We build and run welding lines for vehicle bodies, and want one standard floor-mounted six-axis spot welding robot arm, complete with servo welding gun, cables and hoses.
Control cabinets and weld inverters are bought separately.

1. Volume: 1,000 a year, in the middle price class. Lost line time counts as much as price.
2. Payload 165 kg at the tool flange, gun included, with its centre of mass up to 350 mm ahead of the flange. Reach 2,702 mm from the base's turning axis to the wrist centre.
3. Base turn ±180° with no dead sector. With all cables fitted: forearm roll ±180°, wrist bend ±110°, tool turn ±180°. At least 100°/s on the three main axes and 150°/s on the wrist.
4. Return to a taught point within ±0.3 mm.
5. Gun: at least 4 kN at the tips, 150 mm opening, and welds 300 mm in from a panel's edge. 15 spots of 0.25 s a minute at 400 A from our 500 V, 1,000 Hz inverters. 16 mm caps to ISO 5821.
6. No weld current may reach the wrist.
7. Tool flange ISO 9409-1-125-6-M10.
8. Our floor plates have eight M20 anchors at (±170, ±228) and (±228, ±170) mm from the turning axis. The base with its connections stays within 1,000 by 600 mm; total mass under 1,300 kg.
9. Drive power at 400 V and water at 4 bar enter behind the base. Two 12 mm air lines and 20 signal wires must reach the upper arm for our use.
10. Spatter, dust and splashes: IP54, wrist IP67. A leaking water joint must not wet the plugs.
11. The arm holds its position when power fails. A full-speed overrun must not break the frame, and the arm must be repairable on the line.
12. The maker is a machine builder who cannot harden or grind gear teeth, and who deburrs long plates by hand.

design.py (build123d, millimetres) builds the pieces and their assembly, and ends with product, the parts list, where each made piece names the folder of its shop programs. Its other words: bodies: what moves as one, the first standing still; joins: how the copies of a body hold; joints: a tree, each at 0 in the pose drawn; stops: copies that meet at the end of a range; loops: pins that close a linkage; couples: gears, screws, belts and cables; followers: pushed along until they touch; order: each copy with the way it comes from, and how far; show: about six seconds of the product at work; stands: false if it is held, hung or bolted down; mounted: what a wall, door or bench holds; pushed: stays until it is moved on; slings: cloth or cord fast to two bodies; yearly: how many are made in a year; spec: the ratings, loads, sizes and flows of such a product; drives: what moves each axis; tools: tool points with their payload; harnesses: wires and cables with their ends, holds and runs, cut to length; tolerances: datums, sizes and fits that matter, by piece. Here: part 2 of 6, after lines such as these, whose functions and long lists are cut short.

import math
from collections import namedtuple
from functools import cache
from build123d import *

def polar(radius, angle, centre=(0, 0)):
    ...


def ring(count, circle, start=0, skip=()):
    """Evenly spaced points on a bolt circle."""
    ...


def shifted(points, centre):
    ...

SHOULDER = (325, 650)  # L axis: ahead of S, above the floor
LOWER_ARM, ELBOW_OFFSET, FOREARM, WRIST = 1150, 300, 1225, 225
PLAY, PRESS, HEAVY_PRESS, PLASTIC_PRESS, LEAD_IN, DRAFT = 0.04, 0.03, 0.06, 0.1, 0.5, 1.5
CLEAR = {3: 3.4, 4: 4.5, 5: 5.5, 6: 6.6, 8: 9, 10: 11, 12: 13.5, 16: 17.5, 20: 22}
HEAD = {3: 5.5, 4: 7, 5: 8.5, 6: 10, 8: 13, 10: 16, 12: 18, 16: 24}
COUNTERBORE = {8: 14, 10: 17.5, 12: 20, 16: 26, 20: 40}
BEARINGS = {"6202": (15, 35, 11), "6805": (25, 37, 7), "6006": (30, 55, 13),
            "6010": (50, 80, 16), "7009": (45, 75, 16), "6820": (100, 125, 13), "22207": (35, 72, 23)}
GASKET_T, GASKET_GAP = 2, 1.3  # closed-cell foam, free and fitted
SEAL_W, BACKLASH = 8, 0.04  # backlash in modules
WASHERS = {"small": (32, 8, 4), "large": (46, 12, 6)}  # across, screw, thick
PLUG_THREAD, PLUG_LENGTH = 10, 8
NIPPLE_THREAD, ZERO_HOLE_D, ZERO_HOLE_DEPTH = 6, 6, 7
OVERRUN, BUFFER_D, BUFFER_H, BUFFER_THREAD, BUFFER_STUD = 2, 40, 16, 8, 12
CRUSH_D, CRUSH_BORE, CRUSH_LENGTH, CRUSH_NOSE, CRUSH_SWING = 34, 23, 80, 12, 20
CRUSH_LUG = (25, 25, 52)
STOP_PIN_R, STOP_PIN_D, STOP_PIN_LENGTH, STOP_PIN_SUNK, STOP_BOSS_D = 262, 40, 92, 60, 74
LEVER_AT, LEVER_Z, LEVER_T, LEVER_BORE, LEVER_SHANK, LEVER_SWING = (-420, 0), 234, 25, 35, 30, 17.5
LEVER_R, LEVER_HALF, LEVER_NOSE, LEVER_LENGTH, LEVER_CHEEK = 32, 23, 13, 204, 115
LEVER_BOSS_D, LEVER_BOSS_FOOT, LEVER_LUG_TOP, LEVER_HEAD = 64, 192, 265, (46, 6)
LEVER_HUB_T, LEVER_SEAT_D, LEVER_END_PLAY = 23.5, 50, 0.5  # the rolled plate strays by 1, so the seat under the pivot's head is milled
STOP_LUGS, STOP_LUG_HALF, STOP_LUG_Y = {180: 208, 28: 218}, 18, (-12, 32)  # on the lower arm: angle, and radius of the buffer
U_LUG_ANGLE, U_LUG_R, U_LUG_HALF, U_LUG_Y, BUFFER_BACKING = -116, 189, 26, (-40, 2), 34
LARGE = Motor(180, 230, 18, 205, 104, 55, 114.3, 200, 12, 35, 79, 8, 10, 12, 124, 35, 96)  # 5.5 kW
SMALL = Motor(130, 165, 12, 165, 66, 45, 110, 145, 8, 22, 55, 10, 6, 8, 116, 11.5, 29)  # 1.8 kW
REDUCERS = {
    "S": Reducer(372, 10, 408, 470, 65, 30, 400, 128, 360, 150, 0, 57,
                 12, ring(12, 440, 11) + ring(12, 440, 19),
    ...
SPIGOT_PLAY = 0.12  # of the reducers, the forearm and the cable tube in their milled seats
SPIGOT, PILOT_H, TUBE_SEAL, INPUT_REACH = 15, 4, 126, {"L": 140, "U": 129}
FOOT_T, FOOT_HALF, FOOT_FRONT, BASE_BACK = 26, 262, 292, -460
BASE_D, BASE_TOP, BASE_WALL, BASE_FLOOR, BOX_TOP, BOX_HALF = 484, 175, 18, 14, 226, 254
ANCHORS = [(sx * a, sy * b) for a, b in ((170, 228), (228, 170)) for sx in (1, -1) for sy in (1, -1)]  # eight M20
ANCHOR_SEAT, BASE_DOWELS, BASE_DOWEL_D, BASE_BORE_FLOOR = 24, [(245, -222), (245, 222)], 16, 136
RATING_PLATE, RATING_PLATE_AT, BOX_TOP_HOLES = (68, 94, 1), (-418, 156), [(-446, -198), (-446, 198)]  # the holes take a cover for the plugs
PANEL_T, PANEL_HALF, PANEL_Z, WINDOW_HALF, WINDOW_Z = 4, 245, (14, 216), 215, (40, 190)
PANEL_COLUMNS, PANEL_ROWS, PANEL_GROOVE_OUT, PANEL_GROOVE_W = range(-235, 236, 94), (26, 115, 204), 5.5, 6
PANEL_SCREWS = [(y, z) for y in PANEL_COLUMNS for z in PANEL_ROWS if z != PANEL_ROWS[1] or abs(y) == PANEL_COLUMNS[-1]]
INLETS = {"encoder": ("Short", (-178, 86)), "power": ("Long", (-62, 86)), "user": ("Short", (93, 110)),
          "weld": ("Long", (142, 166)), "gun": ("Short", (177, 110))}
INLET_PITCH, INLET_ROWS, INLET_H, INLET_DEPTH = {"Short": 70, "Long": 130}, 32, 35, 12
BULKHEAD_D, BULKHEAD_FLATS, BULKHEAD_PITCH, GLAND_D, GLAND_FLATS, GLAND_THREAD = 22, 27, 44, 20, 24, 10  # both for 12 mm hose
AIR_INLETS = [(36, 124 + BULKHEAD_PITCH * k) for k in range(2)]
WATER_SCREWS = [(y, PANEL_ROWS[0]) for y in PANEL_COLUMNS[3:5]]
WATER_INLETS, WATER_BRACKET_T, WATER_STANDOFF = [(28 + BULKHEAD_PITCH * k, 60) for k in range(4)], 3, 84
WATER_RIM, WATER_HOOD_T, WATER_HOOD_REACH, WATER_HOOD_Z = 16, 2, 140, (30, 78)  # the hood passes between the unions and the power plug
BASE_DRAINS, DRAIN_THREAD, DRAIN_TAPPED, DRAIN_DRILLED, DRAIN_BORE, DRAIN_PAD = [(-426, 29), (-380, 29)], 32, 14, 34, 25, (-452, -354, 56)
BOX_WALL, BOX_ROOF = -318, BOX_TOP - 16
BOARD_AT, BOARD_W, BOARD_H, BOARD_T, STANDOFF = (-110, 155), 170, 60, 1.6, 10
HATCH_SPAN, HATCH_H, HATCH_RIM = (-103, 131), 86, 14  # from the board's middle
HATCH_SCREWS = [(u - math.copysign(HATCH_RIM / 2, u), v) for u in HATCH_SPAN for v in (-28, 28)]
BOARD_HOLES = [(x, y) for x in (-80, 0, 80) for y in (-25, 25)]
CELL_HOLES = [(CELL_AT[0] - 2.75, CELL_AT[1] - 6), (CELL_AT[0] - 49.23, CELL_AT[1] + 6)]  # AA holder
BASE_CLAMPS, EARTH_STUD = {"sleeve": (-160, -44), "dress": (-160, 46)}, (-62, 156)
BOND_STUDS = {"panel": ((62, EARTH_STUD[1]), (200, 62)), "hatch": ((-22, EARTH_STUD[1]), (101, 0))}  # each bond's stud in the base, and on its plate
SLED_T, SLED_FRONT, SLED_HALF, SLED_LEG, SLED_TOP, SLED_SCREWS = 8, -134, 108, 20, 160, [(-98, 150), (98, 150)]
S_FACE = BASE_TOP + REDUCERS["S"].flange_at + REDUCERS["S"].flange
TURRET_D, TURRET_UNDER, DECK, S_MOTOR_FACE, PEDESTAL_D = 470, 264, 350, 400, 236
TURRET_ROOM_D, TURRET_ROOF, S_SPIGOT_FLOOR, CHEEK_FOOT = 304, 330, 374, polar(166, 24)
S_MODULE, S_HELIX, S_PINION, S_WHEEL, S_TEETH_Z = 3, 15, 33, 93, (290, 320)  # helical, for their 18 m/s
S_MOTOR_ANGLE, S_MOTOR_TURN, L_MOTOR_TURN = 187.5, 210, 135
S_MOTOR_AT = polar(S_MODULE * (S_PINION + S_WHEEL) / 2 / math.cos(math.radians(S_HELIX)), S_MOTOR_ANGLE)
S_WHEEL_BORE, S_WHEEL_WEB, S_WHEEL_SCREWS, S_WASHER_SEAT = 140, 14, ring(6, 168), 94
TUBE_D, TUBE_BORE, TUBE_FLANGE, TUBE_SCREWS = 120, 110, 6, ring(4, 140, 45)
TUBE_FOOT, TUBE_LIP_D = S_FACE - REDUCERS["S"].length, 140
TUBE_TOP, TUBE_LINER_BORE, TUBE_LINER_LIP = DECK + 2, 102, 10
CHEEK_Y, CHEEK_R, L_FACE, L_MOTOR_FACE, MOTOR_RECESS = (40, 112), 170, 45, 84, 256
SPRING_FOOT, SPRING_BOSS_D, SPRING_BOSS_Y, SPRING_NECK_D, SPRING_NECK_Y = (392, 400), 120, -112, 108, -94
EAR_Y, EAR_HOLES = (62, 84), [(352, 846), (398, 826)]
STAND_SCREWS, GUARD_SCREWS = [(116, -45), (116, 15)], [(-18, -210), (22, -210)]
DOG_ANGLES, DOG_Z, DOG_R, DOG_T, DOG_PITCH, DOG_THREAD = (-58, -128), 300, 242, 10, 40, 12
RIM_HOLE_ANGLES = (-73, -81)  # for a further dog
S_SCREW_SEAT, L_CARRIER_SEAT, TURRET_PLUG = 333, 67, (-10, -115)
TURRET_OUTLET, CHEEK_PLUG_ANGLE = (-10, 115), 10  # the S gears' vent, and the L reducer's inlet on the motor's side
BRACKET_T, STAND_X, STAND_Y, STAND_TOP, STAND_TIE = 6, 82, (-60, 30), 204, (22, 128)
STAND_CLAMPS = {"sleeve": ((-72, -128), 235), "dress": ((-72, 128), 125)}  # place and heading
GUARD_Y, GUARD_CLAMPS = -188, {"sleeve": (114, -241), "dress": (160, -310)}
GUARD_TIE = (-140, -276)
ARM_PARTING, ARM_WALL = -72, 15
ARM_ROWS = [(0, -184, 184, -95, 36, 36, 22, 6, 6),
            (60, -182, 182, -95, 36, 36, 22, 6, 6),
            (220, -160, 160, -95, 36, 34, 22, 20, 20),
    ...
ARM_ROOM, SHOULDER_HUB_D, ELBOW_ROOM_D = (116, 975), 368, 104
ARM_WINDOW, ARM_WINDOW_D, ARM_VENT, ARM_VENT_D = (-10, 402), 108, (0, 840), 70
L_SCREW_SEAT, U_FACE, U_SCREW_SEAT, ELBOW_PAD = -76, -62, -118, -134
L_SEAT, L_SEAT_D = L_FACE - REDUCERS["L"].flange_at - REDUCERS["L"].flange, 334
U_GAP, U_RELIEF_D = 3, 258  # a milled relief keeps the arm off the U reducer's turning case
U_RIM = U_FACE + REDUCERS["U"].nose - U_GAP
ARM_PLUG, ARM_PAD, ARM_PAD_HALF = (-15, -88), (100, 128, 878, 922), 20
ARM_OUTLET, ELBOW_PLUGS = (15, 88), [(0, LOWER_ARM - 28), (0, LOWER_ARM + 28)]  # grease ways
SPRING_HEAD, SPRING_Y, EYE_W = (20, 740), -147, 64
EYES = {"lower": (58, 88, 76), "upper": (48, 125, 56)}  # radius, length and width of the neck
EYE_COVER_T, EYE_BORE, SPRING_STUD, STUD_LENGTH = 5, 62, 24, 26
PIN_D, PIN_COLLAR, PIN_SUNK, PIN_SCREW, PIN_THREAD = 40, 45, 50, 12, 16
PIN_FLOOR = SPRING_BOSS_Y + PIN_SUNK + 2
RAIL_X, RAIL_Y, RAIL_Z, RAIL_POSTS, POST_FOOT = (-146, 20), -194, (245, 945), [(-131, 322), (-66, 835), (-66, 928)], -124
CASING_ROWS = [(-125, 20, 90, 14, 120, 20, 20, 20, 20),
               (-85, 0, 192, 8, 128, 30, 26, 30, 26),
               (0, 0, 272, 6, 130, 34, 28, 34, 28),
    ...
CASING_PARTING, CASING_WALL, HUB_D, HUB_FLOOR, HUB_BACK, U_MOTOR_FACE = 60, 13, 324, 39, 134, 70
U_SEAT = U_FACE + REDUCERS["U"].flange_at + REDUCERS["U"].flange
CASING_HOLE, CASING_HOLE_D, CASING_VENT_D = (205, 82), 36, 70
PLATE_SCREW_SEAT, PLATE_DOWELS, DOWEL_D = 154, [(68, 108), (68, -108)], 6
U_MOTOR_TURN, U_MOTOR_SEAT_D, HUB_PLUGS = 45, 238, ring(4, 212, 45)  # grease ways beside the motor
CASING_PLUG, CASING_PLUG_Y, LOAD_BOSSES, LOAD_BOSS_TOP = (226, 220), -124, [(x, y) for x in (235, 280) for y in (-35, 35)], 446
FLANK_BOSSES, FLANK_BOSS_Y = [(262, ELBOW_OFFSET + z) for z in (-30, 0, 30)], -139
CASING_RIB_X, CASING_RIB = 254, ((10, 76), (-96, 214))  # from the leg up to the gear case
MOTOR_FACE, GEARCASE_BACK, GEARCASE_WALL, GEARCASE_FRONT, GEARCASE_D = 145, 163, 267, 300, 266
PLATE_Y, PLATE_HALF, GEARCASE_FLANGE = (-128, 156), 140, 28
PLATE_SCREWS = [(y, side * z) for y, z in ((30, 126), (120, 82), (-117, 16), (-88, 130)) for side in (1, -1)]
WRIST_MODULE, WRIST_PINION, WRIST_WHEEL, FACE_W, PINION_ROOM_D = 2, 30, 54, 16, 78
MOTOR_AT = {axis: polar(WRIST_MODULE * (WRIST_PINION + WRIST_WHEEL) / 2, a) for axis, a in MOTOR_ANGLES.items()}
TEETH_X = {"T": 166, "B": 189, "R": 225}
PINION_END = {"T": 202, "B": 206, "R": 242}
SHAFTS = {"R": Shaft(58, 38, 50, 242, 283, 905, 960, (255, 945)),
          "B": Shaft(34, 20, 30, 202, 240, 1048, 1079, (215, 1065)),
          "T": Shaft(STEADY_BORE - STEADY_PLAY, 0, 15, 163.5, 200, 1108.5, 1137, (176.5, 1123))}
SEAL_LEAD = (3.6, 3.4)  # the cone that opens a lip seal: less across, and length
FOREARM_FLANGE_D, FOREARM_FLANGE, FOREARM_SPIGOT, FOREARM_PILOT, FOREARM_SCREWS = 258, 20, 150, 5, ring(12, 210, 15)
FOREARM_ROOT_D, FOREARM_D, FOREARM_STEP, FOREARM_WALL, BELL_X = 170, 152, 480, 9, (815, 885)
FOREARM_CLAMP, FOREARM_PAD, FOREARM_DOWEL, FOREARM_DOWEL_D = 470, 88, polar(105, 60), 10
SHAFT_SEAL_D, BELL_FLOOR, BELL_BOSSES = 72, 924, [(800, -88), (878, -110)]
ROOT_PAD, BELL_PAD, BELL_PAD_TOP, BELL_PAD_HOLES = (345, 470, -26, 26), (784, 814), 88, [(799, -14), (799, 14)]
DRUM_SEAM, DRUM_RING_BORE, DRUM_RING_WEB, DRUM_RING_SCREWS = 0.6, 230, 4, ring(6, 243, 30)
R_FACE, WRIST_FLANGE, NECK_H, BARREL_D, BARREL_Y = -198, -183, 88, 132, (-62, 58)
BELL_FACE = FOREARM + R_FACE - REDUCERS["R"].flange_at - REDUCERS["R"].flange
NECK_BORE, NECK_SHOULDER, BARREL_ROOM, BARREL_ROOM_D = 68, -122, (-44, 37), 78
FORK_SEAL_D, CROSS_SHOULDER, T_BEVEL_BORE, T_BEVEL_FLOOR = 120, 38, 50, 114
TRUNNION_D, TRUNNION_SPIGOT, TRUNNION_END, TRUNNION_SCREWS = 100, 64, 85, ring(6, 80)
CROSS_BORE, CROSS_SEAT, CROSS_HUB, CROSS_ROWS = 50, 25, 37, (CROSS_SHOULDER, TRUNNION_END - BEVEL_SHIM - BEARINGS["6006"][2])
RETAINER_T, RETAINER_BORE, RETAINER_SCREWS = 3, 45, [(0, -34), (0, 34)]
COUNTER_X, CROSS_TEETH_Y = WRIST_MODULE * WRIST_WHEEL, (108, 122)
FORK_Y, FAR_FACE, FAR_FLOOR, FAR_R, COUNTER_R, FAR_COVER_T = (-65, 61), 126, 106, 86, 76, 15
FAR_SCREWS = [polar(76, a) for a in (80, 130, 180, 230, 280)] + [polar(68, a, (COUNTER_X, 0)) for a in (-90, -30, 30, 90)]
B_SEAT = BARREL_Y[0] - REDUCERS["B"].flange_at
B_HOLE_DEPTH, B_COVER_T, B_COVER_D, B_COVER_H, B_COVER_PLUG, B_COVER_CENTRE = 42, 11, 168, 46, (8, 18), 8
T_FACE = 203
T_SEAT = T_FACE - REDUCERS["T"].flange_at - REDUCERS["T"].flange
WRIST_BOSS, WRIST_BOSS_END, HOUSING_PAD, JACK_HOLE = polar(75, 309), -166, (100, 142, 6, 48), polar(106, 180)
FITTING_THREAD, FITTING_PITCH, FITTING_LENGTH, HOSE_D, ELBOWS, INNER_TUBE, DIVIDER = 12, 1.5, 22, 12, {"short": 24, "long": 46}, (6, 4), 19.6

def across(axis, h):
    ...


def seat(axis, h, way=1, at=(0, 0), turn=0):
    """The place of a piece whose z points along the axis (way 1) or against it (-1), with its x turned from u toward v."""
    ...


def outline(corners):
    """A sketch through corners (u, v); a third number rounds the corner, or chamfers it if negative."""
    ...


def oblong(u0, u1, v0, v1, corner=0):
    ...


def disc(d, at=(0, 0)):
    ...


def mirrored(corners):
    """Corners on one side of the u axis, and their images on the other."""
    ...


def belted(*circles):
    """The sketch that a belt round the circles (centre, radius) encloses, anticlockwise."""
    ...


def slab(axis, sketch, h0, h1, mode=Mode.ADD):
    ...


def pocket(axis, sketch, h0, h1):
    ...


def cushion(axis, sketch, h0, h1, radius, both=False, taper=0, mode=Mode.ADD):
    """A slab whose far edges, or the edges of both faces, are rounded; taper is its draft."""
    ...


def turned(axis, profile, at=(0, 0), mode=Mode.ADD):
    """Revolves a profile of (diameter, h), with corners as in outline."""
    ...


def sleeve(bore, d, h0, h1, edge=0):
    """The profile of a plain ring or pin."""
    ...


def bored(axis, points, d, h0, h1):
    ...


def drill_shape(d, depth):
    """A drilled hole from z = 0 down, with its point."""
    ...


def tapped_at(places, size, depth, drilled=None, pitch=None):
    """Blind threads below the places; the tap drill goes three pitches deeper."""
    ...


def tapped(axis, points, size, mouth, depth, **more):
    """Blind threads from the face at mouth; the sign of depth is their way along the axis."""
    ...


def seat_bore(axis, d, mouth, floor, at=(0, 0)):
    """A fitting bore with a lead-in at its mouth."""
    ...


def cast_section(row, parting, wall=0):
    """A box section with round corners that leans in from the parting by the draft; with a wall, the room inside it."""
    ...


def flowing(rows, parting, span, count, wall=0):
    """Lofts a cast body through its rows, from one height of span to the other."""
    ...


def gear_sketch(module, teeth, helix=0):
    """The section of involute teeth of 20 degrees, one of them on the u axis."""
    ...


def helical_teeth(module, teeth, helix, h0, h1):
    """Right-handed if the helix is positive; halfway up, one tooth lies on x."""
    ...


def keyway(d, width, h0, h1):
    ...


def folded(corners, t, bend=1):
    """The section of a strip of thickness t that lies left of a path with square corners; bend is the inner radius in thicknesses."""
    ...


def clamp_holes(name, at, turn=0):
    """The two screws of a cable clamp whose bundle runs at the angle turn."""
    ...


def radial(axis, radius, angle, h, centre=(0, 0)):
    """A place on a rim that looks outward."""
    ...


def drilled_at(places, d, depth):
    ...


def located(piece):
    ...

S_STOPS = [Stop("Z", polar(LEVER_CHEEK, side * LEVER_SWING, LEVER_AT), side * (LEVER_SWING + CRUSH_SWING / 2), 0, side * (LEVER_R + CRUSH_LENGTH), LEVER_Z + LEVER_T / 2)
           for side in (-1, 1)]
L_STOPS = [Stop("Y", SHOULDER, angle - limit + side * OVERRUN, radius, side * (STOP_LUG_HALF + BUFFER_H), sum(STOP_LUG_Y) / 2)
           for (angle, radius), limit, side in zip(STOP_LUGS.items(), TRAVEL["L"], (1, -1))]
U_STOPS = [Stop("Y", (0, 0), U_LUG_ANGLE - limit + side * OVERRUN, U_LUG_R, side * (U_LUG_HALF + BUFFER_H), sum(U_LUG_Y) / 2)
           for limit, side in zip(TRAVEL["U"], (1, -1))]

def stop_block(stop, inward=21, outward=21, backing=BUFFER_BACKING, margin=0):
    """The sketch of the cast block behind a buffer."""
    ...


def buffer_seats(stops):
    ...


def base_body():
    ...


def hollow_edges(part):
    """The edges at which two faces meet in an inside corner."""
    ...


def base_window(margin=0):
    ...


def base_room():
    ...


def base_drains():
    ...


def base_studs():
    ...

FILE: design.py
def make_base():
    reducer = REDUCERS["S"]
    with BuildPart() as base:
        add(base_body())
        add(base_room(), mode=Mode.SUBTRACT)
        seat_bore("Z", reducer.back_d, BASE_TOP, BASE_BORE_FLOOR)
        tapped("Z", reducer.case_holes, reducer.case_screw, BASE_TOP, -23)
        bored("Z", ANCHORS, CLEAR[20], 0, FOOT_T)
        bored("Z", ANCHORS, COUNTERBORE[20], ANCHOR_SEAT, FOOT_T + 10)
        bored("Z", BASE_DOWELS, BASE_DOWEL_D, 0, FOOT_T)
        tapped("X", PANEL_SCREWS, 6, BASE_BACK, 14, drilled=16)
        tapped("X", base_studs() + SLED_SCREWS, 6, BOX_WALL, 12)
        tapped("Z", BOX_TOP_HOLES, 6, BOX_TOP, -9)
        tapped_at(base_drains(), DRAIN_THREAD, DRAIN_TAPPED, drilled=DRAIN_DRILLED, pitch=FITTING_PITCH)
        seat_bore("Z", LEVER_SHANK, LEVER_Z, LEVER_BOSS_FOOT, LEVER_AT)
        drilled_at(buffer_seats(S_STOPS), CLEAR[8], CRUSH_LUG[2])
        located("Base")
    return base.part


@cache
def turret_body():
    cheek = outline([(70, 300, 16), (215, 300, 30), (466, 340, 64), (452, 530, 160), (490, 640, 30), (325, 760, 30), (164, 690, 30)])
    with BuildPart() as body:
        turned("Z", [(0, TURRET_UNDER), (TURRET_D, TURRET_UNDER), (TURRET_D - 4, DECK, 10), (0, DECK)])
        turned("Z", [(0, TURRET_UNDER), (PEDESTAL_D + 7, TURRET_UNDER), (PEDESTAL_D, S_MOTOR_FACE), (0, S_MOTOR_FACE)], S_MOTOR_AT)
        cushion("Y", cheek, *CHEEK_Y, 14)
        turned("Y", [(0, CHEEK_Y[0] - 1), (2 * CHEEK_R + 6, CHEEK_Y[0] - 1), (2 * CHEEK_R + 6, CHEEK_Y[1] + 2, 22), (0, CHEEK_Y[1] + 2)], SHOULDER)
        cushion("Y", outline([(186, 280, 12), (400, 352, 20), (400, 424, 20), (250, 412, 40), (186, 345, 12)]), -84, 60, 10, both=True)  # chin
        turned("Y", [(0, SPRING_BOSS_Y), (SPRING_NECK_D, SPRING_BOSS_Y), (SPRING_NECK_D, SPRING_NECK_Y, 2), (SPRING_BOSS_D, SPRING_NECK_Y, 3),
                     (SPRING_BOSS_D, 60), (0, 60)], SPRING_FOOT)
        cushion("X", outline([(80, 320), (172, 320), (172, 362, 20), (104, 500), (80, 500)]), 128, 152, 5, both=True)  # buttress
        slab("Y", outline([(330, 780), (416, 780), (416, 862, 8), (330, 862, 8)]), *EAR_Y)  # ear for the shipping bracket
        turned("Z", sleeve(0, STOP_BOSS_D, TURRET_UNDER, 336), (STOP_PIN_R, 0))
        slab("Y", [stop_block(stop, outward=reach, backing=66) for stop, reach in zip(L_STOPS, (78, 24))], STOP_LUG_Y[0] - 2, CHEEK_Y[0] + 4)
        for angle in DOG_ANGLES:
            extrude(Rot(0, 0, angle) * (across("X", DOG_R) * oblong(-38, 38, TURRET_UNDER, DOG_Z + 22)), 20, dir=(*polar(-1, angle), 0))
    return body.part


@cache
def turret_room():
    with BuildPart() as room:
        turned("Z", [(0, TURRET_UNDER), (TURRET_ROOM_D, TURRET_UNDER), (TURRET_ROOM_D, TURRET_ROOF, 8), (TUBE_D - 8, TURRET_ROOF), (TUBE_D - 8, DECK), (0, DECK)])
        turned("Z", [(0, 276), (124, 276, 6), (124, 376), (LARGE.spigot - 8, 384), (LARGE.spigot - 8, S_MOTOR_FACE), (0, S_MOTOR_FACE)], S_MOTOR_AT)
        turned("Z", [(0, 286), (96, 286, 12), (96, TURRET_ROOF - 2, 12), (0, TURRET_ROOF - 2)], CHEEK_FOOT)
    return room.part


@cache
def turret_pocket():
    """Lightens the cheek and the chin from the motor's side."""
    with BuildPart() as room:
        cushion("Y", outline([(178, 368, 14), (425, 368, 24), (422, 476, 16), (300, 450, 150), (178, 500, 14)]), CHEEK_Y[1] + 4, 68, 10)
        cushion("Y", belted(((262, 360), 26), ((SPRING_FOOT[0] - 2, SPRING_FOOT[1] + 2), 30)), CHEEK_Y[1] + 4, -44, 14)
    return room.part


def dog_screws():
    return [Rot(0, 0, a) * seat("X", DOG_R, 1, (side * DOG_PITCH / 2, DOG_Z)) for a in DOG_ANGLES for side in (1, -1)]


def rim_holes():
    return [radial("Z", TURRET_D / 2, angle, DOG_Z) for angle in RIM_HOLE_ANGLES]


def cheek_plug():
    return radial("Y", CHEEK_R + 3, CHEEK_PLUG_ANGLE, 58, SHOULDER)


def make_turret():
    s, l = REDUCERS["S"], REDUCERS["L"]
    round_l = lambda points: [(SHOULDER[0] + u, SHOULDER[1] + v) for u, v in points]
    with BuildPart() as turret:
        add(turret_body())
        add([turret_room(), turret_pocket()], mode=Mode.SUBTRACT)
        seat_bore("Z", s.out_d, TURRET_UNDER, S_FACE)
        bored("Z", [(0, 0)], TUBE_D, S_FACE, DECK)
        bored("Z", [(0, 0)], TUBE_LIP_D, DECK, DECK - SEAL_W - 1)
        bored("Z", [(0, 0)], TUBE_LIP_D + LEAD_IN, DECK, DECK - 1)
        bored("Z", s.out_holes, CLEAR[16], S_FACE, DECK)
        bored("Z", s.out_holes, COUNTERBORE[16], S_SCREW_SEAT, DECK)
        seat_bore("Z", LARGE.spigot, S_MOTOR_FACE, S_SPIGOT_FLOOR, S_MOTOR_AT)
        tapped("Z", motor_screws(LARGE, S_MOTOR_AT, S_MOTOR_TURN), LARGE.screw, S_MOTOR_FACE, -24)
        tapped("Z", STAND_SCREWS + GUARD_SCREWS, 8, DECK, -13, drilled=16)
        seat_bore("Y", l.out_d, CHEEK_Y[0] - 1, L_FACE, SHOULDER)
        bored("Y", [SHOULDER], MOTOR_RECESS, L_MOTOR_FACE, CHEEK_Y[1] + 2)
        seat_bore("Y", LARGE.spigot, L_MOTOR_FACE, L_FACE, SHOULDER)
        bored("Y", round_l(l.out_holes), CLEAR[16], L_FACE, L_MOTOR_FACE)
        bored("Y", round_l(l.out_holes), COUNTERBORE[16], L_CARRIER_SEAT, L_MOTOR_FACE)
        tapped("Y", motor_screws(LARGE, SHOULDER, L_MOTOR_TURN), LARGE.screw, L_MOTOR_FACE, -24)
        seat_bore("Y", PIN_D, SPRING_BOSS_Y, PIN_FLOOR, SPRING_FOOT)
        bored("Y", [SPRING_FOOT], PIN_SCREW, PIN_FLOOR, PIN_FLOOR + PIN_THREAD)
        bored("Y", EAR_HOLES, CLEAR[12], *EAR_Y)
        tapped_at(dog_screws() + rim_holes(), 8, DOG_THREAD)
        tapped("Z", [TURRET_PLUG, TURRET_OUTLET], PLUG_THREAD, DECK, -10, drilled=22)
        tapped_at([cheek_plug()], PLUG_THREAD, 10, drilled=116.5)
        tapped_at(buffer_seats(L_STOPS), BUFFER_THREAD, BUFFER_STUD + 2)
        seat_bore("Z", STOP_PIN_D, TURRET_UNDER, TURRET_UNDER + STOP_PIN_SUNK, (STOP_PIN_R, 0))
        located("Turret")
    return turret.part


def motor_screws(motor, at=(0, 0), turn=0):
    return [polar(motor.circle / 2, turn + a, at) for a in range(45, 360, 90)]


@cache
def lower_arm_body():
    with BuildPart() as body:
        flowing(ARM_ROWS, ARM_PARTING, (0, LOWER_ARM), 23)
        for row, way in ((ARM_ROWS[0], 1), (ARM_ROWS[-1], -1)):  # round heads
            half = cast_section(row, ARM_PARTING).split(Plane.YZ)
            revolve(half, Axis((0, 0, row[0]), (0, way, 0)), 180)
        turned("Y", [(0, ELBOW_PAD), (240, ELBOW_PAD, 12), (264, -104), (0, -104)], (0, LOWER_ARM))
        turned("Y", [(0, SPRING_BOSS_Y), (126, SPRING_BOSS_Y), (140, -98), (0, -98)], SPRING_HEAD)
        for post in RAIL_POSTS:
            turned("Y", [(0, POST_FOOT), (28, POST_FOOT), (36, -78), (0, -78)], post)
        for side in (-1, 1):
            cushion("Y", oblong(*ARM_PAD, 6), ARM_PARTING, ARM_PARTING + side * ARM_PAD_HALF, 3, taper=DRAFT)
        slab("Y", [Rot(0, 0, angle) * oblong(174, radius + 20, -STOP_LUG_HALF, STOP_LUG_HALF, 4) for angle, radius in STOP_LUGS.items()], *STOP_LUG_Y)
        elbow_lug = Pos(0, LOWER_ARM) * Rot(0, 0, U_LUG_ANGLE) * oblong(U_LUG_R - 23, U_LUG_R + 21, -U_LUG_HALF - 1, U_LUG_HALF + 1, 6)
        cushion("Y", elbow_lug, ARM_PARTING, U_LUG_Y[1], 2, taper=DRAFT)
    return body.part


@cache
def lower_arm_room():
    with BuildPart() as room:
        flowing(ARM_ROWS, ARM_PARTING, ARM_ROOM, 16, ARM_WALL)
        bored("Y", [(0, 0)], SHOULDER_HUB_D, -100, 40)
        turned("Y", [(0, -110), (84, -110), (76, -46, 10), (0, -46)], SPRING_HEAD, Mode.SUBTRACT)
        slab("Y", disc(ARM_WINDOW_D, ARM_WINDOW), -60, -140)
        slab("Y", disc(ARM_VENT_D, ARM_VENT), -60, 30)
    return room.part


@cache
def lower_arm_pockets():
    """The rooms of both reducers, as cast."""
    seat_d = REDUCERS["L"].back_d
    with BuildPart() as rooms:
        turned("Y", [(0, -79), (seat_d - 8, -79, 3), (seat_d - 5, L_SEAT + 3), (340, L_SEAT + 3), (343, 40), (0, 40)])
        turned("Y", [(0, -112), (ELBOW_ROOM_D, -112, 10), (ELBOW_ROOM_D + 8, -50), (0, -50)], (0, LOWER_ARM))
    return rooms.part


def make_lower_arm():
    l, u = REDUCERS["L"], REDUCERS["U"]
    elbow_screws = [(x, LOWER_ARM + z) for x, z in u.out_holes]
    with BuildPart() as arm:
        add(lower_arm_body())
        add([lower_arm_room(), lower_arm_pockets()], mode=Mode.SUBTRACT)
        bored("Y", [(0, 0)], L_SEAT_D, L_SEAT, 0)
        seat_bore("Y", l.back_d, L_SEAT, L_SEAT - SPIGOT - 2)
        bored("Y", l.case_holes, CLEAR[12], L_SEAT, L_SCREW_SEAT)
        bored("Y", l.case_holes, COUNTERBORE[12], L_SCREW_SEAT, -100)
        bored("Y", [(0, LOWER_ARM)], U_RELIEF_D, U_RIM, U_RIM + U_GAP)
        seat_bore("Y", u.out_d, U_RIM, U_FACE, (0, LOWER_ARM))
        bored("Y", elbow_screws, CLEAR[10], U_FACE, U_SCREW_SEAT)
        bored("Y", elbow_screws, COUNTERBORE[10], U_SCREW_SEAT, ELBOW_PAD)
        seat_bore("Y", PIN_D, SPRING_BOSS_Y, PIN_FLOOR, SPRING_HEAD)
        bored("Y", [SPRING_HEAD], PIN_SCREW, PIN_FLOOR, PIN_FLOOR + PIN_THREAD)
        tapped("Y", RAIL_POSTS, 10, POST_FOOT, 18)
        tapped("Y", [ARM_PLUG, ARM_OUTLET], PLUG_THREAD, ARM_ROWS[0][3], 10, drilled=18)
        tapped("Y", ELBOW_PLUGS, PLUG_THREAD, ELBOW_PAD, 10, drilled=24)
        located("Lower arm")
    return arm.part


def gearcase_sketch():
    """The outline of the wrist gear case and its motor plate, about the forearm's axis."""
    return outline(mirrored([(PLATE_Y[0], -PLATE_HALF, 34), (74, -PLATE_HALF, 70), (PLATE_Y[1], -70, 40)]))


@cache
def casing_body():
    with BuildPart() as body:
        flowing(CASING_ROWS, CASING_PARTING, (CASING_ROWS[0][0], CASING_ROWS[-1][0]), 16)
        turned("Y", [(0, U_SEAT), (HUB_D - 4, U_SEAT), (HUB_D, CASING_PARTING), (HUB_D - 4, HUB_BACK, 20), (0, HUB_BACK)])
        turned("X", [(0, GEARCASE_BACK), (GEARCASE_D - 12, GEARCASE_BACK), (GEARCASE_D, GEARCASE_BACK + 30, 30),
                     (GEARCASE_D, GEARCASE_FRONT), (0, GEARCASE_FRONT)], (0, ELBOW_OFFSET))
        cushion("X", Pos(0, ELBOW_OFFSET) * gearcase_sketch(), GEARCASE_BACK, GEARCASE_BACK + GEARCASE_FLANGE, 10)
        turned("Y", [(0, CASING_PLUG_Y), (26, CASING_PLUG_Y), (34, -84), (0, -84)], CASING_PLUG)
        for at in FLANK_BOSSES:  # seats for the user's cable clips
            turned("Y", [(0, FLANK_BOSS_Y), (18, FLANK_BOSS_Y, 2), (24, -120), (0, -120)], at)
        (y, z), rise = CASING_RIB[0], Vector(0, *CASING_RIB[1]) - Vector(0, *CASING_RIB[0])
        extrude(Pos(CASING_RIB_X, y, z) * outline([(-22, 60), (-11, 0, 11), (11, 0, 11), (22, 60)]), rise.length, dir=rise.normalized())
        for at in LOAD_BOSSES:  # seats for the user's valves
            turned("Z", [(0, LOAD_BOSS_TOP), (24, LOAD_BOSS_TOP), (30, 400), (0, 400)], at)
        slab("Y", [stop_block(stop) for stop in U_STOPS], U_LUG_Y[0], CASING_PARTING)
        slab("Y", stop_block(U_STOPS[1], inward=62), U_SEAT + 5, CASING_PARTING)
    return body.part


@cache
def casing_rooms():
    with BuildPart() as leg:
        flowing(CASING_ROWS, CASING_PARTING, (-50, 150), 8, CASING_WALL)
        bored("Y", [(0, 0)], HUB_D - 10, -30, HUB_BACK)
        slab("Y", disc(CASING_HOLE_D, CASING_HOLE), CASING_PARTING, -30)
        slab("Y", disc(CASING_VENT_D, CASING_HOLE), CASING_PARTING, HUB_BACK + 30)
    cored = REDUCERS["U"].back_d - 6
    with BuildPart() as hub:
        turned("Y", [(0, U_SEAT), (cored, U_SEAT), (cored, HUB_FLOOR, 4), (LARGE.spigot - 8, HUB_FLOOR), (LARGE.spigot - 8, U_MOTOR_FACE + 3),
                     (MOTOR_RECESS, U_MOTOR_FACE + 3, 4), (MOTOR_RECESS + 6, HUB_BACK + 1), (0, HUB_BACK + 1)])
    with BuildPart() as gears:
        lobes = [disc(PINION_ROOM_D, (y, ELBOW_OFFSET + z)) for y, z in MOTOR_AT.values()]
        slab("X", disc(200, (0, ELBOW_OFFSET)).fuse(*lobes), GEARCASE_BACK, GEARCASE_WALL)
        slab("X", disc(SHAFT_SEAL_D - 8, (0, ELBOW_OFFSET)), GEARCASE_WALL, GEARCASE_FRONT)
    return leg.part, hub.part, gears.part


def make_casing():
    u, centre = REDUCERS["U"], (0, ELBOW_OFFSET)
    raised = lambda points: [(y, ELBOW_OFFSET + z) for y, z in points]
    with BuildPart() as casing:
        add(casing_body())
        add(list(casing_rooms()), mode=Mode.SUBTRACT)
        seat_bore("Y", u.back_d, U_SEAT, U_SEAT + SPIGOT + 2)
        tapped("Y", u.case_holes, u.case_screw, U_SEAT, 23)
        bored("Y", [(0, 0)], U_MOTOR_SEAT_D, U_MOTOR_FACE, U_MOTOR_FACE + 5)
        seat_bore("Y", LARGE.spigot, U_MOTOR_FACE, HUB_FLOOR - 2)
        tapped("Y", motor_screws(LARGE, turn=U_MOTOR_TURN), LARGE.screw, U_MOTOR_FACE, -20, drilled=23)
        bored("Y", HUB_PLUGS, PLUG_THREAD, U_MOTOR_FACE, HUB_FLOOR)
        bored("X", [centre], SHAFT_SEAL_D, GEARCASE_WALL, GEARCASE_FRONT)
        bored("X", [centre], BEARINGS["6010"][1], GEARCASE_WALL, SHAFTS["R"].shoulder)
        seat_bore("X", FOREARM_SPIGOT, GEARCASE_FRONT, GEARCASE_FRONT - FOREARM_PILOT - 1, centre)
        tapped("X", raised(FOREARM_SCREWS), 10, GEARCASE_FRONT, -23, drilled=25.5)
        tapped("X", raised(PLATE_SCREWS), 8, GEARCASE_BACK, 13, drilled=16)
        add([seat("X", GEARCASE_BACK, -1, at) * drill_shape(DOWEL_D, 10) for at in raised(PLATE_DOWELS)], mode=Mode.SUBTRACT)
        tapped("Y", [CASING_PLUG], PLUG_THREAD, CASING_PLUG_Y, 10, drilled=50)
        tapped("Z", LOAD_BOSSES, 8, LOAD_BOSS_TOP, -13)
        tapped("Y", FLANK_BOSSES, 6, FLANK_BOSS_Y, 10)
        tapped_at(buffer_seats(U_STOPS), BUFFER_THREAD, BUFFER_STUD + 2)
        located("Casing")
    return casing.part


@cache
def forearm_body():
    back, bell_d = GEARCASE_FRONT + FOREARM_FLANGE, REDUCERS["R"].flange_d
    pad = [(BELL_PAD[0] - 20, 56, 8), (BELL_PAD[1] + 20, 56, 8), (BELL_PAD[1], BELL_PAD_TOP, 14), (BELL_PAD[0], BELL_PAD_TOP, 14)]  # the dress slides over it
    with BuildPart() as body:
        turned("X", [(0, GEARCASE_FRONT), (FOREARM_FLANGE_D, GEARCASE_FRONT), (FOREARM_FLANGE_D, back), (FOREARM_ROOT_D, back, 10),
                     (FOREARM_ROOT_D, FOREARM_STEP - 8, 10), (FOREARM_D, FOREARM_STEP + 8, 10), (FOREARM_D, BELL_X[0], 70),
                     (bell_d, BELL_X[1], 40), (bell_d, BELL_FACE), (0, BELL_FACE)])
        cushion("Y", oblong(FOREARM_CLAMP - 27, FOREARM_CLAMP + 27, -52, 52, 8), 50, FOREARM_PAD, 2, taper=DRAFT)
        cushion("Y", oblong(*ROOT_PAD, 10), -50, -FOREARM_PAD, 2, taper=DRAFT)
        for side in (-28, 28):
            cushion("Y", outline(pad), 0, side, 7, taper=DRAFT)
        for x, top in BELL_BOSSES:
            turned("Y", [(0, top), (24, top), (32, -55), (0, -55)], (x, 0))
    return body.part


@cache
def forearm_room():
    bore, root, wall = FOREARM_D - 2 * FOREARM_WALL, FOREARM_ROOT_D - 2 * FOREARM_WALL - 6, SHAFTS["R"].neck
    with BuildPart() as room:
        turned("X", [(0, GEARCASE_FRONT - 10), (bore, GEARCASE_FRONT - 10), (bore, 330), (root, 345), (root, FOREARM_STEP - 25), (bore, FOREARM_STEP),
                     (bore, BELL_X[0], 60), (176, BELL_X[1] - 12, 10), (176, wall - 10, 6), (SHAFT_SEAL_D - 8, wall - 10), (SHAFT_SEAL_D - 8, BELL_FLOOR + 3),
                     (152, BELL_FLOOR + 3), (152, BELL_FACE + 5), (0, BELL_FACE + 5)])
    return room.part


def bell_plugs():
    """The R reducer's grease ways, on the far side and below."""
    radius = REDUCERS["R"].flange_d / 2
    return [seat("Y", radius, 1, (BELL_FLOOR + 1, 0)), seat("Z", -radius, -1, (BELL_FLOOR + 1, 0))]


def make_forearm():
    r, back = REDUCERS["R"], GEARCASE_FRONT - FOREARM_PILOT
    with BuildPart() as forearm:
        add(forearm_body())
        turned("X", [(0, back), (FOREARM_SPIGOT - SPIGOT_PLAY, back, -LEAD_IN), (FOREARM_SPIGOT - SPIGOT_PLAY, GEARCASE_FRONT), (0, GEARCASE_FRONT)])
        add(forearm_room(), mode=Mode.SUBTRACT)
        bored("X", FOREARM_SCREWS, CLEAR[10], GEARCASE_FRONT, GEARCASE_FRONT + FOREARM_FLANGE)
        bored("X", DRUM_RING_SCREWS, 6, GEARCASE_FRONT, GEARCASE_FRONT + FOREARM_FLANGE)
        seat_bore("X", r.back_d, BELL_FACE, BELL_FLOOR)
        seat_bore("X", BEARINGS["6010"][1], BELL_FLOOR, SHAFTS["R"].neck)
        seat_bore("X", SHAFT_SEAL_D, SHAFTS["R"].neck, SHAFTS["R"].neck - 12)
        tapped("X", r.case_holes, r.case_screw, BELL_FACE, -17)
        tapped("Y", clamp_holes("dress", (FOREARM_CLAMP, 0)), 6, FOREARM_PAD, -12)
        tapped("Y", [(BELL_BOSSES[0][0], 0)], 8, BELL_BOSSES[0][1], 10)
        tapped("Y", [(BELL_BOSSES[1][0], 0)], PLUG_THREAD, BELL_BOSSES[1][1], 10, drilled=28)  # drains the tube
        tapped_at(bell_plugs(), PLUG_THREAD, 10, drilled=28)
        tapped("Z", BELL_PAD_HOLES, 6, BELL_PAD_TOP, -10)
        located("Forearm")
    return forearm.part

@cache
def wrist_base_body():
    with BuildPart() as body:
        slab("X", outline([(-54, 0), (-53, -NECK_H / 2, 30), (51, -NECK_H / 2, 30), (52, 0), (51, NECK_H / 2, 30), (-53, NECK_H / 2, 30)]), WRIST_FLANGE, 0)
        turned("X", [(0, R_FACE), (REDUCERS["R"].out_d, R_FACE), (REDUCERS["R"].out_d, WRIST_FLANGE), (0, WRIST_FLANGE)])
        turned("Y", sleeve(0, BARREL_D, *BARREL_Y))
        fillet(hollow_edges(body.part), 4)
        turned("X", [(0, WRIST_FLANGE), (24, WRIST_FLANGE), (22, WRIST_BOSS_END, 3), (0, WRIST_BOSS_END)], WRIST_BOSS)  # for the user's lines
    return body.part


def barrel_plug():
    """Lets out the grease that has passed the R and the B reducer."""
    return radial("Y", BARREL_D / 2, 270, 0)


def make_wrist_base():
    r, b = REDUCERS["R"], REDUCERS["B"]
    with BuildPart() as base:
        add(wrist_base_body())
        seat_bore("X", r.pilot, R_FACE, NECK_SHOULDER)
        bored("X", [(0, 0)], NECK_BORE, NECK_SHOULDER, 0)
        seat_bore("Y", b.pilot, BARREL_Y[0], BARREL_ROOM[0])
        bored("Y", [(0, 0)], BARREL_ROOM_D, *BARREL_ROOM)
        seat_bore("Y", TRUNNION_SPIGOT, BARREL_Y[1], BARREL_ROOM[1])
        bored("X", r.out_holes, CLEAR[8], R_FACE, WRIST_FLANGE)
        tapped("X", [WRIST_BOSS], 8, WRIST_BOSS_END, -14)
        tapped("Y", b.out_holes, b.out_screw, BARREL_Y[0], 19)
        tapped("Y", TRUNNION_SCREWS, 8, BARREL_Y[1], -15, drilled=17.5)
        tapped_at([barrel_plug()], PLUG_THREAD, 10, drilled=30)
        located("Wrist base")
    return base.part


def far_cheek_sketch(inset=0):
    return belted(((0, 0), FAR_R - inset), ((COUNTER_X, 0), COUNTER_R - inset))


def cross_gear_room(margin=0):
    return belted(((0, 0), 66 + margin), ((COUNTER_X, 0), 60 + margin))


@cache
def wrist_housing_body():
    b, t = REDUCERS["B"], REDUCERS["T"]
    with BuildPart() as body:
        turned("Y", [(0, B_SEAT), (b.flange_d, B_SEAT), (b.flange_d, -108, 6), (202, -96, 6), (200, FORK_Y[0], 6), (0, FORK_Y[0])])
        turned("X", [(0, 96), (96, 96, 10), (t.flange_d, 129, 5), (t.flange_d, T_SEAT), (0, T_SEAT)])
        slab("Y", disc(72, (COUNTER_X, 0)), -80, 80)
        cushion("Y", outline(mirrored([(30, -92, 14), (140, -58, 14)])), FORK_Y[0] - 1, -104, 12)
        cushion("Y", oblong(*HOUSING_PAD, 8), -76, -112, 5)
        cushion("Y", oblong(*HOUSING_PAD[:2], -44, -32, 5), -76, -110, 4)  # rib
        cushion("Y", belted(((0, 0), FAR_R - 2), ((126, -52), 16), ((126, 52), 16)), 104, FORK_Y[1], 8)
        cushion("Y", far_cheek_sketch(), FAR_FACE, 100, 4)
    return body.part


def housing_plug():
    """The grease inlet of the last mitre pair and the T reducer."""
    return radial("Y", 1.5, 80, 0, (136, REDUCERS["T"].flange_d / 2))


def make_wrist_housing():
    b, t, counter = REDUCERS["B"], REDUCERS["T"], (COUNTER_X, 0)
    with BuildPart() as housing:
        add(wrist_housing_body())
        seat_bore("Y", b.front_d, B_SEAT, FORK_Y[0])
        tapped("Y", b.case_holes, b.case_screw, B_SEAT, 17, drilled=B_HOLE_DEPTH)
        pocket("Y", cross_gear_room(), FAR_FLOOR, FAR_FACE)
        bored("Y", [(0, 0)], FORK_SEAL_D, FORK_Y[1], FAR_FLOOR)
        seat_bore("Y", BEARINGS["6820"][1], FAR_FLOOR, TRUNNION_END - BEARINGS["6820"][2])
        pocket("Y", retainer_room(), TRUNNION_END, FAR_FLOOR)
        seat_bore("Y", BEARINGS["6006"][1], TRUNNION_END, CROSS_SHOULDER, counter)
        bored("Y", [counter], CROSS_BORE, 0, CROSS_SHOULDER)
        tapped("Y", [(COUNTER_X + x, z) for x, z in RETAINER_SCREWS], 5, TRUNNION_END, -10)
        tapped("Y", FAR_SCREWS, 6, FAR_FACE, -12)
        seat_bore("X", t.back_d, T_SEAT, T_FACE - t.length - 1)
        bored("X", [(0, 0)], T_BEVEL_BORE, T_BEVEL_FLOOR, T_SEAT)
        tapped("X", t.case_holes, t.case_screw, T_SEAT, -15, drilled=17.5)
        tapped_at([housing_plug()], PLUG_THREAD, 13, drilled=78)
        located("Wrist housing")
    return housing.part


def retainer_room():
    return oblong(COUNTER_X - 31, COUNTER_X + 31, -44, 44, 24)


# ================================================================ Base and turret fittings
def panel_sketch():
    return oblong(-PANEL_HALF, PANEL_HALF, *PANEL_Z, 8) - [disc(CLEAR[6], at) for at in PANEL_SCREWS]


def hatch_sketch():
    return oblong(*HATCH_SPAN, -HATCH_H / 2, HATCH_H / 2, 5) - [disc(CLEAR[4], at) for at in HATCH_SCREWS]


def hatch_window():
    return oblong(HATCH_SPAN[0] + HATCH_RIM, HATCH_SPAN[1] - HATCH_RIM, -BOARD_H / 2 - 3, BOARD_H / 2 + 3, 3)


def inlet_window(size, play=0):
    half = INLET_PITCH[size] / 2 - 9 - play
    return oblong(-half, half, play - INLET_H / 2, INLET_H / 2 - play, 3)


def inlet_screws(size, at=(0, 0), turn=0):
    return [polar(INLET_ROWS / 2, turn + side, polar(INLET_PITCH[size] / 2, turn + end, at)) for end in (0, 180) for side in (90, -90)]


def make_connector_panel():
    with BuildPart() as panel:
        slab("X", panel_sketch(), 0, -PANEL_T)
        pocket("X", [Pos(*at) * inlet_window(size) for size, at in INLETS.values()], 0, -PANEL_T)
        pocket("X", Pos(*BOARD_AT) * hatch_window(), 0, -PANEL_T)
        bored("X", [hole for row in INLETS.values() for hole in inlet_screws(*row)] + shifted(HATCH_SCREWS, BOARD_AT), 4, 0, -PANEL_T)
        bored("X", AIR_INLETS, BULKHEAD_D + 1, 0, -PANEL_T)
        bored("X", WATER_INLETS, GLAND_D + 0.5, 0, -PANEL_T)
        bored("X", [BOND_STUDS["panel"][1]], 6, 0, -PANEL_T)
        pocket("X", panel_gasket_sketch(PANEL_GROOVE_W), 0, -GASKET_GAP)
    return panel.part


def make_water_bracket():
    """Carries the water unions outside the box, where a leak shows and runs to the floor."""
    t, (first, level), (last, _) = WATER_BRACKET_T, WATER_INLETS[0], WATER_INLETS[-1]
    low, rim, foot = PANEL_ROWS[0] - 18, WATER_RIM, -WATER_HOOD_T  # the hood's back lies between bracket and panel
    with BuildPart() as bracket:
        slab("Y", folded([(-WATER_STANDOFF, level + rim), (-WATER_STANDOFF, low), (foot, low), (foot, WINDOW_Z[0])], t), first - rim, last + rim)
        bored("X", WATER_INLETS, BULKHEAD_D + 1, -WATER_STANDOFF, t - WATER_STANDOFF)
        bored("X", WATER_SCREWS, CLEAR[6], foot, foot - t)
        bored("X", WATER_SCREWS, HEAD[6] + 4, -WATER_STANDOFF, t - WATER_STANDOFF)  # lets screw and driver through
    return bracket.part


def make_water_hood():
    """Keeps a leaking union's spray off the plugs; it is open to the floor and to the user's hoses."""
    t, (hem, top), (first, _), (last, _) = WATER_HOOD_T, WATER_HOOD_Z, WATER_INLETS[0], WATER_INLETS[-1]
    near, far = first - WATER_RIM - 0.5, last + WATER_RIM + 0.5
    with BuildPart() as hood:
        slab("X", folded([(near, hem), (near, top), (far, top), (far, hem)], t), 0, -WATER_HOOD_REACH)
        slab("X", oblong(first, last, PANEL_Z[0] + 2, top + t / 2), 0, -t)
        bored("X", WATER_INLETS, GLAND_FLATS + 6, 0, -t)  # goes over the glands
        bored("X", WATER_SCREWS, CLEAR[6], 0, -t)
    return hood.part


def make_battery_hatch():
    """Carries the encoder board, and comes out with it when the cell is changed."""
    with BuildPart() as hatch:
        slab("X", hatch_sketch(), 0, -PANEL_T)
        bored("X", BOARD_HOLES, 3, 0, -PANEL_T)
        bored("X", [BOND_STUDS["hatch"][1]], 6, 0, -PANEL_T)
    return hatch.part


def panel_gasket_sketch(width=PANEL_GROOVE_W - 0.4):
    return base_window(PANEL_GROOVE_OUT + width / 2) - base_window(PANEL_GROOVE_OUT - width / 2)


def hatch_gasket_sketch():
    return hatch_sketch() - hatch_window()


def make_panel_gasket():
    """Lies in the panel's groove, whose depth sets its squeeze when the panel is screwed down on the base's milled back."""
    with BuildPart() as gasket:
        slab("X", panel_gasket_sketch(), 0, GASKET_T)
    return gasket.part


def make_hatch_gasket():
    with BuildPart() as gasket:
        slab("X", hatch_gasket_sketch(), 0, GASKET_T)
    return gasket.part


def make_encoder_board():
    """Shares the encoders' supply out and backs it with a cell."""
    with BuildPart() as board:
        slab("Z", oblong(-BOARD_W / 2, BOARD_W / 2, -BOARD_H / 2, BOARD_H / 2), 0, BOARD_T)
        bored("Z", BOARD_HOLES, 3.2, 0, BOARD_T)
        bored("Z", CELL_HOLES, 2.6, 0, BOARD_T)
    return board.part


def make_rating_plate():
    width, height, t = RATING_PLATE
    with BuildPart() as plate:
        slab("Y", oblong(-width / 2, width / 2, -height / 2, height / 2, 3), 0, -t)
    return plate.part


def make_cable_tube():
    """Keeps the S gears' grease from the cables."""
    top = DECK - TUBE_FOOT + 2
    with BuildPart() as tube:
        turned("Z", [(TUBE_BORE, -TUBE_FLANGE, 4), (156, -TUBE_FLANGE, -LEAD_IN), (156, 0), (TUBE_D - SPIGOT_PLAY, 0), (TUBE_D - SPIGOT_PLAY, top, -1), (TUBE_BORE, top, 3)])
        bored("Z", TUBE_SCREWS, CLEAR[6], 0, -TUBE_FLANGE)
    return tube.part


def make_tube_liner():
    """The bundles turn in it, and leave it over round lips."""
    length, d = TUBE_TOP - TUBE_FOOT + TUBE_FLANGE + 4, TUBE_BORE + PLASTIC_PRESS
    with BuildPart() as liner:
        turned("Z", [(TUBE_LINER_BORE, -length, 2.5), (d, -length, -1), (d, 0), (TUBE_D + 4, 0), (TUBE_D + 4, TUBE_LINER_LIP, 2), (TUBE_LINER_BORE, TUBE_LINER_LIP, 8)])
    return liner.part


def make_clamp_sled():
    """Both bundles are clamped to it on the bench; it goes in by the panel's window, which its screws face."""
    t = SLED_T
    with BuildPart() as sled:
        slab("Y", folded([(BOX_WALL - t, SLED_TOP), (BOX_WALL - t, BASE_FLOOR), (SLED_FRONT, BASE_FLOOR)], t, 1.5), -SLED_HALF, SLED_HALF)
        pocket("Z", oblong(BOX_WALL - 30, BOX_WALL + 30, SLED_LEG - SLED_HALF, SLED_HALF - SLED_LEG, 10), 0, SLED_TOP)
        bored("X", SLED_SCREWS, CLEAR[6], BOX_WALL, BOX_WALL - t)
        bored("Z", [hole for kind, at in BASE_CLAMPS.items() for hole in clamp_holes(f"base {kind}", at)], 6, BASE_FLOOR, BASE_FLOOR + t)
    return sled.part


def make_stop_lever():
    """The turret's pin swings its round cheek onto one crush sleeve or the other, so that S has its full turn."""
    with BuildSketch() as plan:
        add(outline(mirrored([(-LEVER_R, -LEVER_R, 24), (LEVER_CHEEK, -LEVER_HALF), (LEVER_LENGTH, -LEVER_NOSE, 6)])))
        add(disc(2 * LEVER_R, (LEVER_CHEEK, 0)))
        fillet([v for v in plan.vertices() if abs(v.X - LEVER_CHEEK) < LEVER_R], 12)
    with BuildPart() as lever:
        slab("Z", plan.face(), 0, LEVER_T)
        bored("Z", [(0, 0)], LEVER_BORE, 0, LEVER_T)
        bored("Z", [(0, 0)], LEVER_SEAT_D, LEVER_HUB_T, LEVER_T)
    return lever.part


def make_lever_pivot():
    shank, journal, (head_d, head), top = LEVER_SHANK + HEAVY_PRESS, LEVER_BORE - 2 * PLAY, LEVER_HEAD, LEVER_HUB_T + LEVER_END_PLAY
    with BuildPart() as pivot:
        turned("Z", [(0, LEVER_BOSS_FOOT - LEVER_Z), (shank, LEVER_BOSS_FOOT - LEVER_Z, -1), (shank, 0), (journal, 0), (journal, top),
                     (head_d, top), (head_d, top + head, -1), (0, top + head)])
    return pivot.part


def make_crush_sleeve():
    """Is changed after a crash; its screw comes from behind the lug, and slides back as the sleeve folds."""
    hollow = CRUSH_LENGTH - CRUSH_NOSE
    with BuildPart() as tube:
        turned("Z", [(CRUSH_BORE, 0), (CRUSH_D, 0, -LEAD_IN), (CRUSH_D, CRUSH_LENGTH, -1), (0, CRUSH_LENGTH), (0, hollow), (CRUSH_BORE, hollow)])
        bored("Z", [(0, 0)], 8, hollow, CRUSH_LENGTH)
    return tube.part


def make_stop_pin():
    with BuildPart() as pin:
        turned("Z", sleeve(0, STOP_PIN_D + HEAVY_PRESS, -STOP_PIN_SUNK, STOP_PIN_LENGTH - STOP_PIN_SUNK, 1))
    return pin.part


def make_centre_gear():
    width = S_TEETH_Z[1] - S_TEETH_Z[0]
    with BuildPart() as gear:
        helical_teeth(S_MODULE, S_WHEEL, S_HELIX, 0, width)
        turned("Z", [(0, 0), (S_WHEEL_BORE, 0), (S_WHEEL_BORE, S_WHEEL_WEB), (250, S_WHEEL_WEB, 4), (250, width), (0, width)], mode=Mode.SUBTRACT)
        bored("Z", S_WHEEL_SCREWS, CLEAR[8], 0, S_WHEEL_WEB)
    return gear.part


def pinion_sizes(axis):
    """Motor, module, teeth, and where the teeth begin and the pinion ends, from the motor's face."""
    if axis == "S":
        return LARGE, S_MODULE, S_PINION, (S_MOTOR_FACE - S_TEETH_Z[1] - 2, S_MOTOR_FACE - S_TEETH_Z[0] + 2), S_MOTOR_FACE - S_TEETH_Z[0] + 2
    start = TEETH_X[axis] - MOTOR_FACE - 1
    return SMALL, WRIST_MODULE, WRIST_PINION, (start, start + FACE_W + 2), PINION_END[axis] - MOTOR_FACE


def motor_pinion(axis):
    motor, module, teeth, span, end = pinion_sizes(axis)
    with BuildPart() as pinion:
        turned("Z", sleeve(0, round(1.75 * motor.shaft), motor.collar, end, LEAD_IN))
        if axis == "S":
            helical_teeth(module, teeth, -S_HELIX, *span)
            tip = module * (teeth / math.cos(math.radians(S_HELIX)) + 2)
            for h, way in zip(span, (1, -1)):  # the tips are chamfered, and lead the pinion into mesh
                turned("Z", [(tip - 4 * module, h - way * module), (tip + 2 * module, h - way * module), (tip + 2 * module, h + way * 2 * module)], mode=Mode.SUBTRACT)
            bored("Z", [(0, 0)], WASHERS["large"][0] + 2, S_WASHER_SEAT, end)
        else:
            slab("Z", gear_sketch(module, teeth), *span)
        seat_bore("Z", motor.shaft, motor.collar, end)
        keyway(motor.shaft, motor.key, motor.collar, end)
    return pinion.part


def make_s_pinion():
    return motor_pinion("S")


def make_r_pinion():
    return motor_pinion("R")


def make_b_pinion():
    return motor_pinion("B")


def make_t_pinion():
    return motor_pinion("T")


def end_washer(d, screw, thick):
    with BuildPart() as washer:
        turned("Z", sleeve(CLEAR[screw], d, 0, thick, LEAD_IN))
    return washer.part


def make_small_end_washer():
    return end_washer(*WASHERS["small"])


def make_large_end_washer():
    return end_washer(*WASHERS["large"])


def make_limit_dog():
    """For a zone sensor of the user's that stands beside the robot; the stop lever ends the axis's travel."""
    with BuildPart() as dog:
        slab("Z", oblong(-34, 34, -19, 19, 3), 0, DOG_T)
        bored("Z", ring(2, DOG_PITCH), CLEAR[8], 0, DOG_T)
    return dog.part


def make_cable_stand():
    """A fork over the cable tube: the bundles rise freely through it, and are held only where they have arched over."""
    t, (near, far), (tie_x, tie_y) = BRACKET_T, STAND_Y, STAND_TIE
    pad = lambda kind: [(*polar(26, STAND_CLAMPS[kind][1] + end, polar(44, STAND_CLAMPS[kind][1] + side, STAND_CLAMPS[kind][0])), 6)
                        for end, side in ((180, -90), (0, -90), (0, 90), (180, 90))]
    with BuildPart() as stand:
        slab("Y", folded([(-130, STAND_TOP - t), (STAND_X - t, STAND_TOP - t), (STAND_X - t, 0), (136, 0)], t), -180, 180)
        slab("Z", outline([(140, near), (140, far), (60, far, 4), (60, tie_y + 26, 20), *pad("dress")[1:], (-40, 86, 10), (26, 86, 10), (26, -86, 10), (-40, -86, 10),
                           *pad("sleeve")[:3], (60, -120, 20), (60, near, 4)]), 0, STAND_TOP, Mode.INTERSECT)
        bored("Z", STAND_SCREWS, CLEAR[8], 0, t)
        bored("Z", [(tie_x + side * 16, tie_y) for side in (1, -1)], CLEAR[8], STAND_TOP - t, STAND_TOP)
        bored("Z", [hole for kind, (at, heading) in STAND_CLAMPS.items() for hole in clamp_holes(kind, at, heading)], 6, STAND_TOP - t, STAND_TOP)
    return stand.part


def make_cable_guard():
    """Carries the loops on the turret, and keeps them off the gas spring."""
    t = BRACKET_T
    with BuildPart() as guard:
        slab("X", folded([(-352, 0), (GUARD_Y, 0), (GUARD_Y, 270)], t), -36, 190)
        pocket("Y", [outline([(-40, 110), (-36, 110), (50, 270), (-40, 270)]), outline([(190, 200), (195, 200), (195, 270), (140, 270)])], GUARD_Y - t, GUARD_Y)
        pocket("Z", outline([(-40, GUARD_TIE[1] - 10), (-40, -360), (70, -360), (70, -352), (0, GUARD_TIE[1] - 10, 20)]), 0, t)
        slab("Z", Pos(*GUARD_TIE) * outline([(-20, -10, 5), (140, -10), (140, 48), (16, 10, 20), (-20, 10, 5)]), 0, t)
        bored("Z", GUARD_SCREWS, CLEAR[8], 0, t)
        bored("Z", [hole for kind, at in GUARD_CLAMPS.items() for hole in clamp_holes(kind, at)], 6, 0, t)
    return guard.part


# ================================================================ Gas spring and harness rail
def make_spring_pin():
    """One screw draws bearing and pin against the casting."""
    bore, _, width = BEARINGS["22207"]
    shoulder = SPRING_BOSS_Y - SPRING_Y - width / 2
    with BuildPart() as pin:
        turned("Z", [(0, -PIN_SUNK), (PIN_D + HEAVY_PRESS, -PIN_SUNK, -1), (PIN_D + HEAVY_PRESS, 0), (PIN_COLLAR, 0),
                     (PIN_COLLAR, shoulder - SEAL_LEAD[1]), (PIN_COLLAR - SEAL_LEAD[0], shoulder),
                     (bore, shoulder), (bore, shoulder + width - 0.5, -LEAD_IN), (0, shoulder + width - 0.5)])
        bored("Z", [(0, 0)], CLEAR[PIN_SCREW], -PIN_SUNK, shoulder + width)
    return pin.part


def eye_screws(which):
    return ring(6, 2 * EYES[which][0] - 13)


def eye_sketch(which):
    radius, length, neck = EYES[which]
    with BuildSketch() as plan:
        Circle(radius)
        add(oblong(-neck / 2, neck / 2, 0, length, 4))
        fillet([v for v in plan.vertices() if abs(math.hypot(v.X, v.Y) - radius) < 0.01 and v.Y > 1], 24)
    return plan.face()


def spring_eye(which):
    _, seat_d, width = BEARINGS["22207"]
    with BuildPart() as eye:
        slab("Y", eye_sketch(which), -EYE_W / 2, EYE_W / 2)
        seat_bore("Y", seat_d, -EYE_W / 2, width / 2)
        seat_bore("Y", EYE_BORE, EYE_W / 2, width / 2)
        tapped("Z", [(0, 0)], NIPPLE_THREAD, -EYES[which][0], 8, drilled=EYES[which][0] - seat_d / 2 + 2)  # to the bearing's grease groove
        tapped("Z", [(0, 0)], SPRING_STUD, EYES[which][1], -STUD_LENGTH - 5)
        tapped("Y", eye_screws(which), 5, -EYE_W / 2, 10)
    return eye.part


def make_lower_spring_eye():
    return spring_eye("lower")


def make_upper_spring_eye():
    return spring_eye("upper")


def eye_cover(which):
    """Its spigot holds the bearing's outer ring."""
    _, seat_d, width = BEARINGS["22207"]
    reach = (EYE_W - width) / 2
    with BuildPart() as cover:
        turned("Z", [(0, 0), (60, 0), (60, -reach), (seat_d - 0.1, -reach, -LEAD_IN), (seat_d - 0.1, 0), (2 * EYES[which][0], 0),
                     (2 * EYES[which][0], EYE_COVER_T, -1), (0, EYE_COVER_T)])
        bored("Z", eye_screws(which), CLEAR[5], 0, EYE_COVER_T)
    return cover.part


def make_lower_eye_cover():
    return eye_cover("lower")


def make_upper_eye_cover():
    return eye_cover("upper")
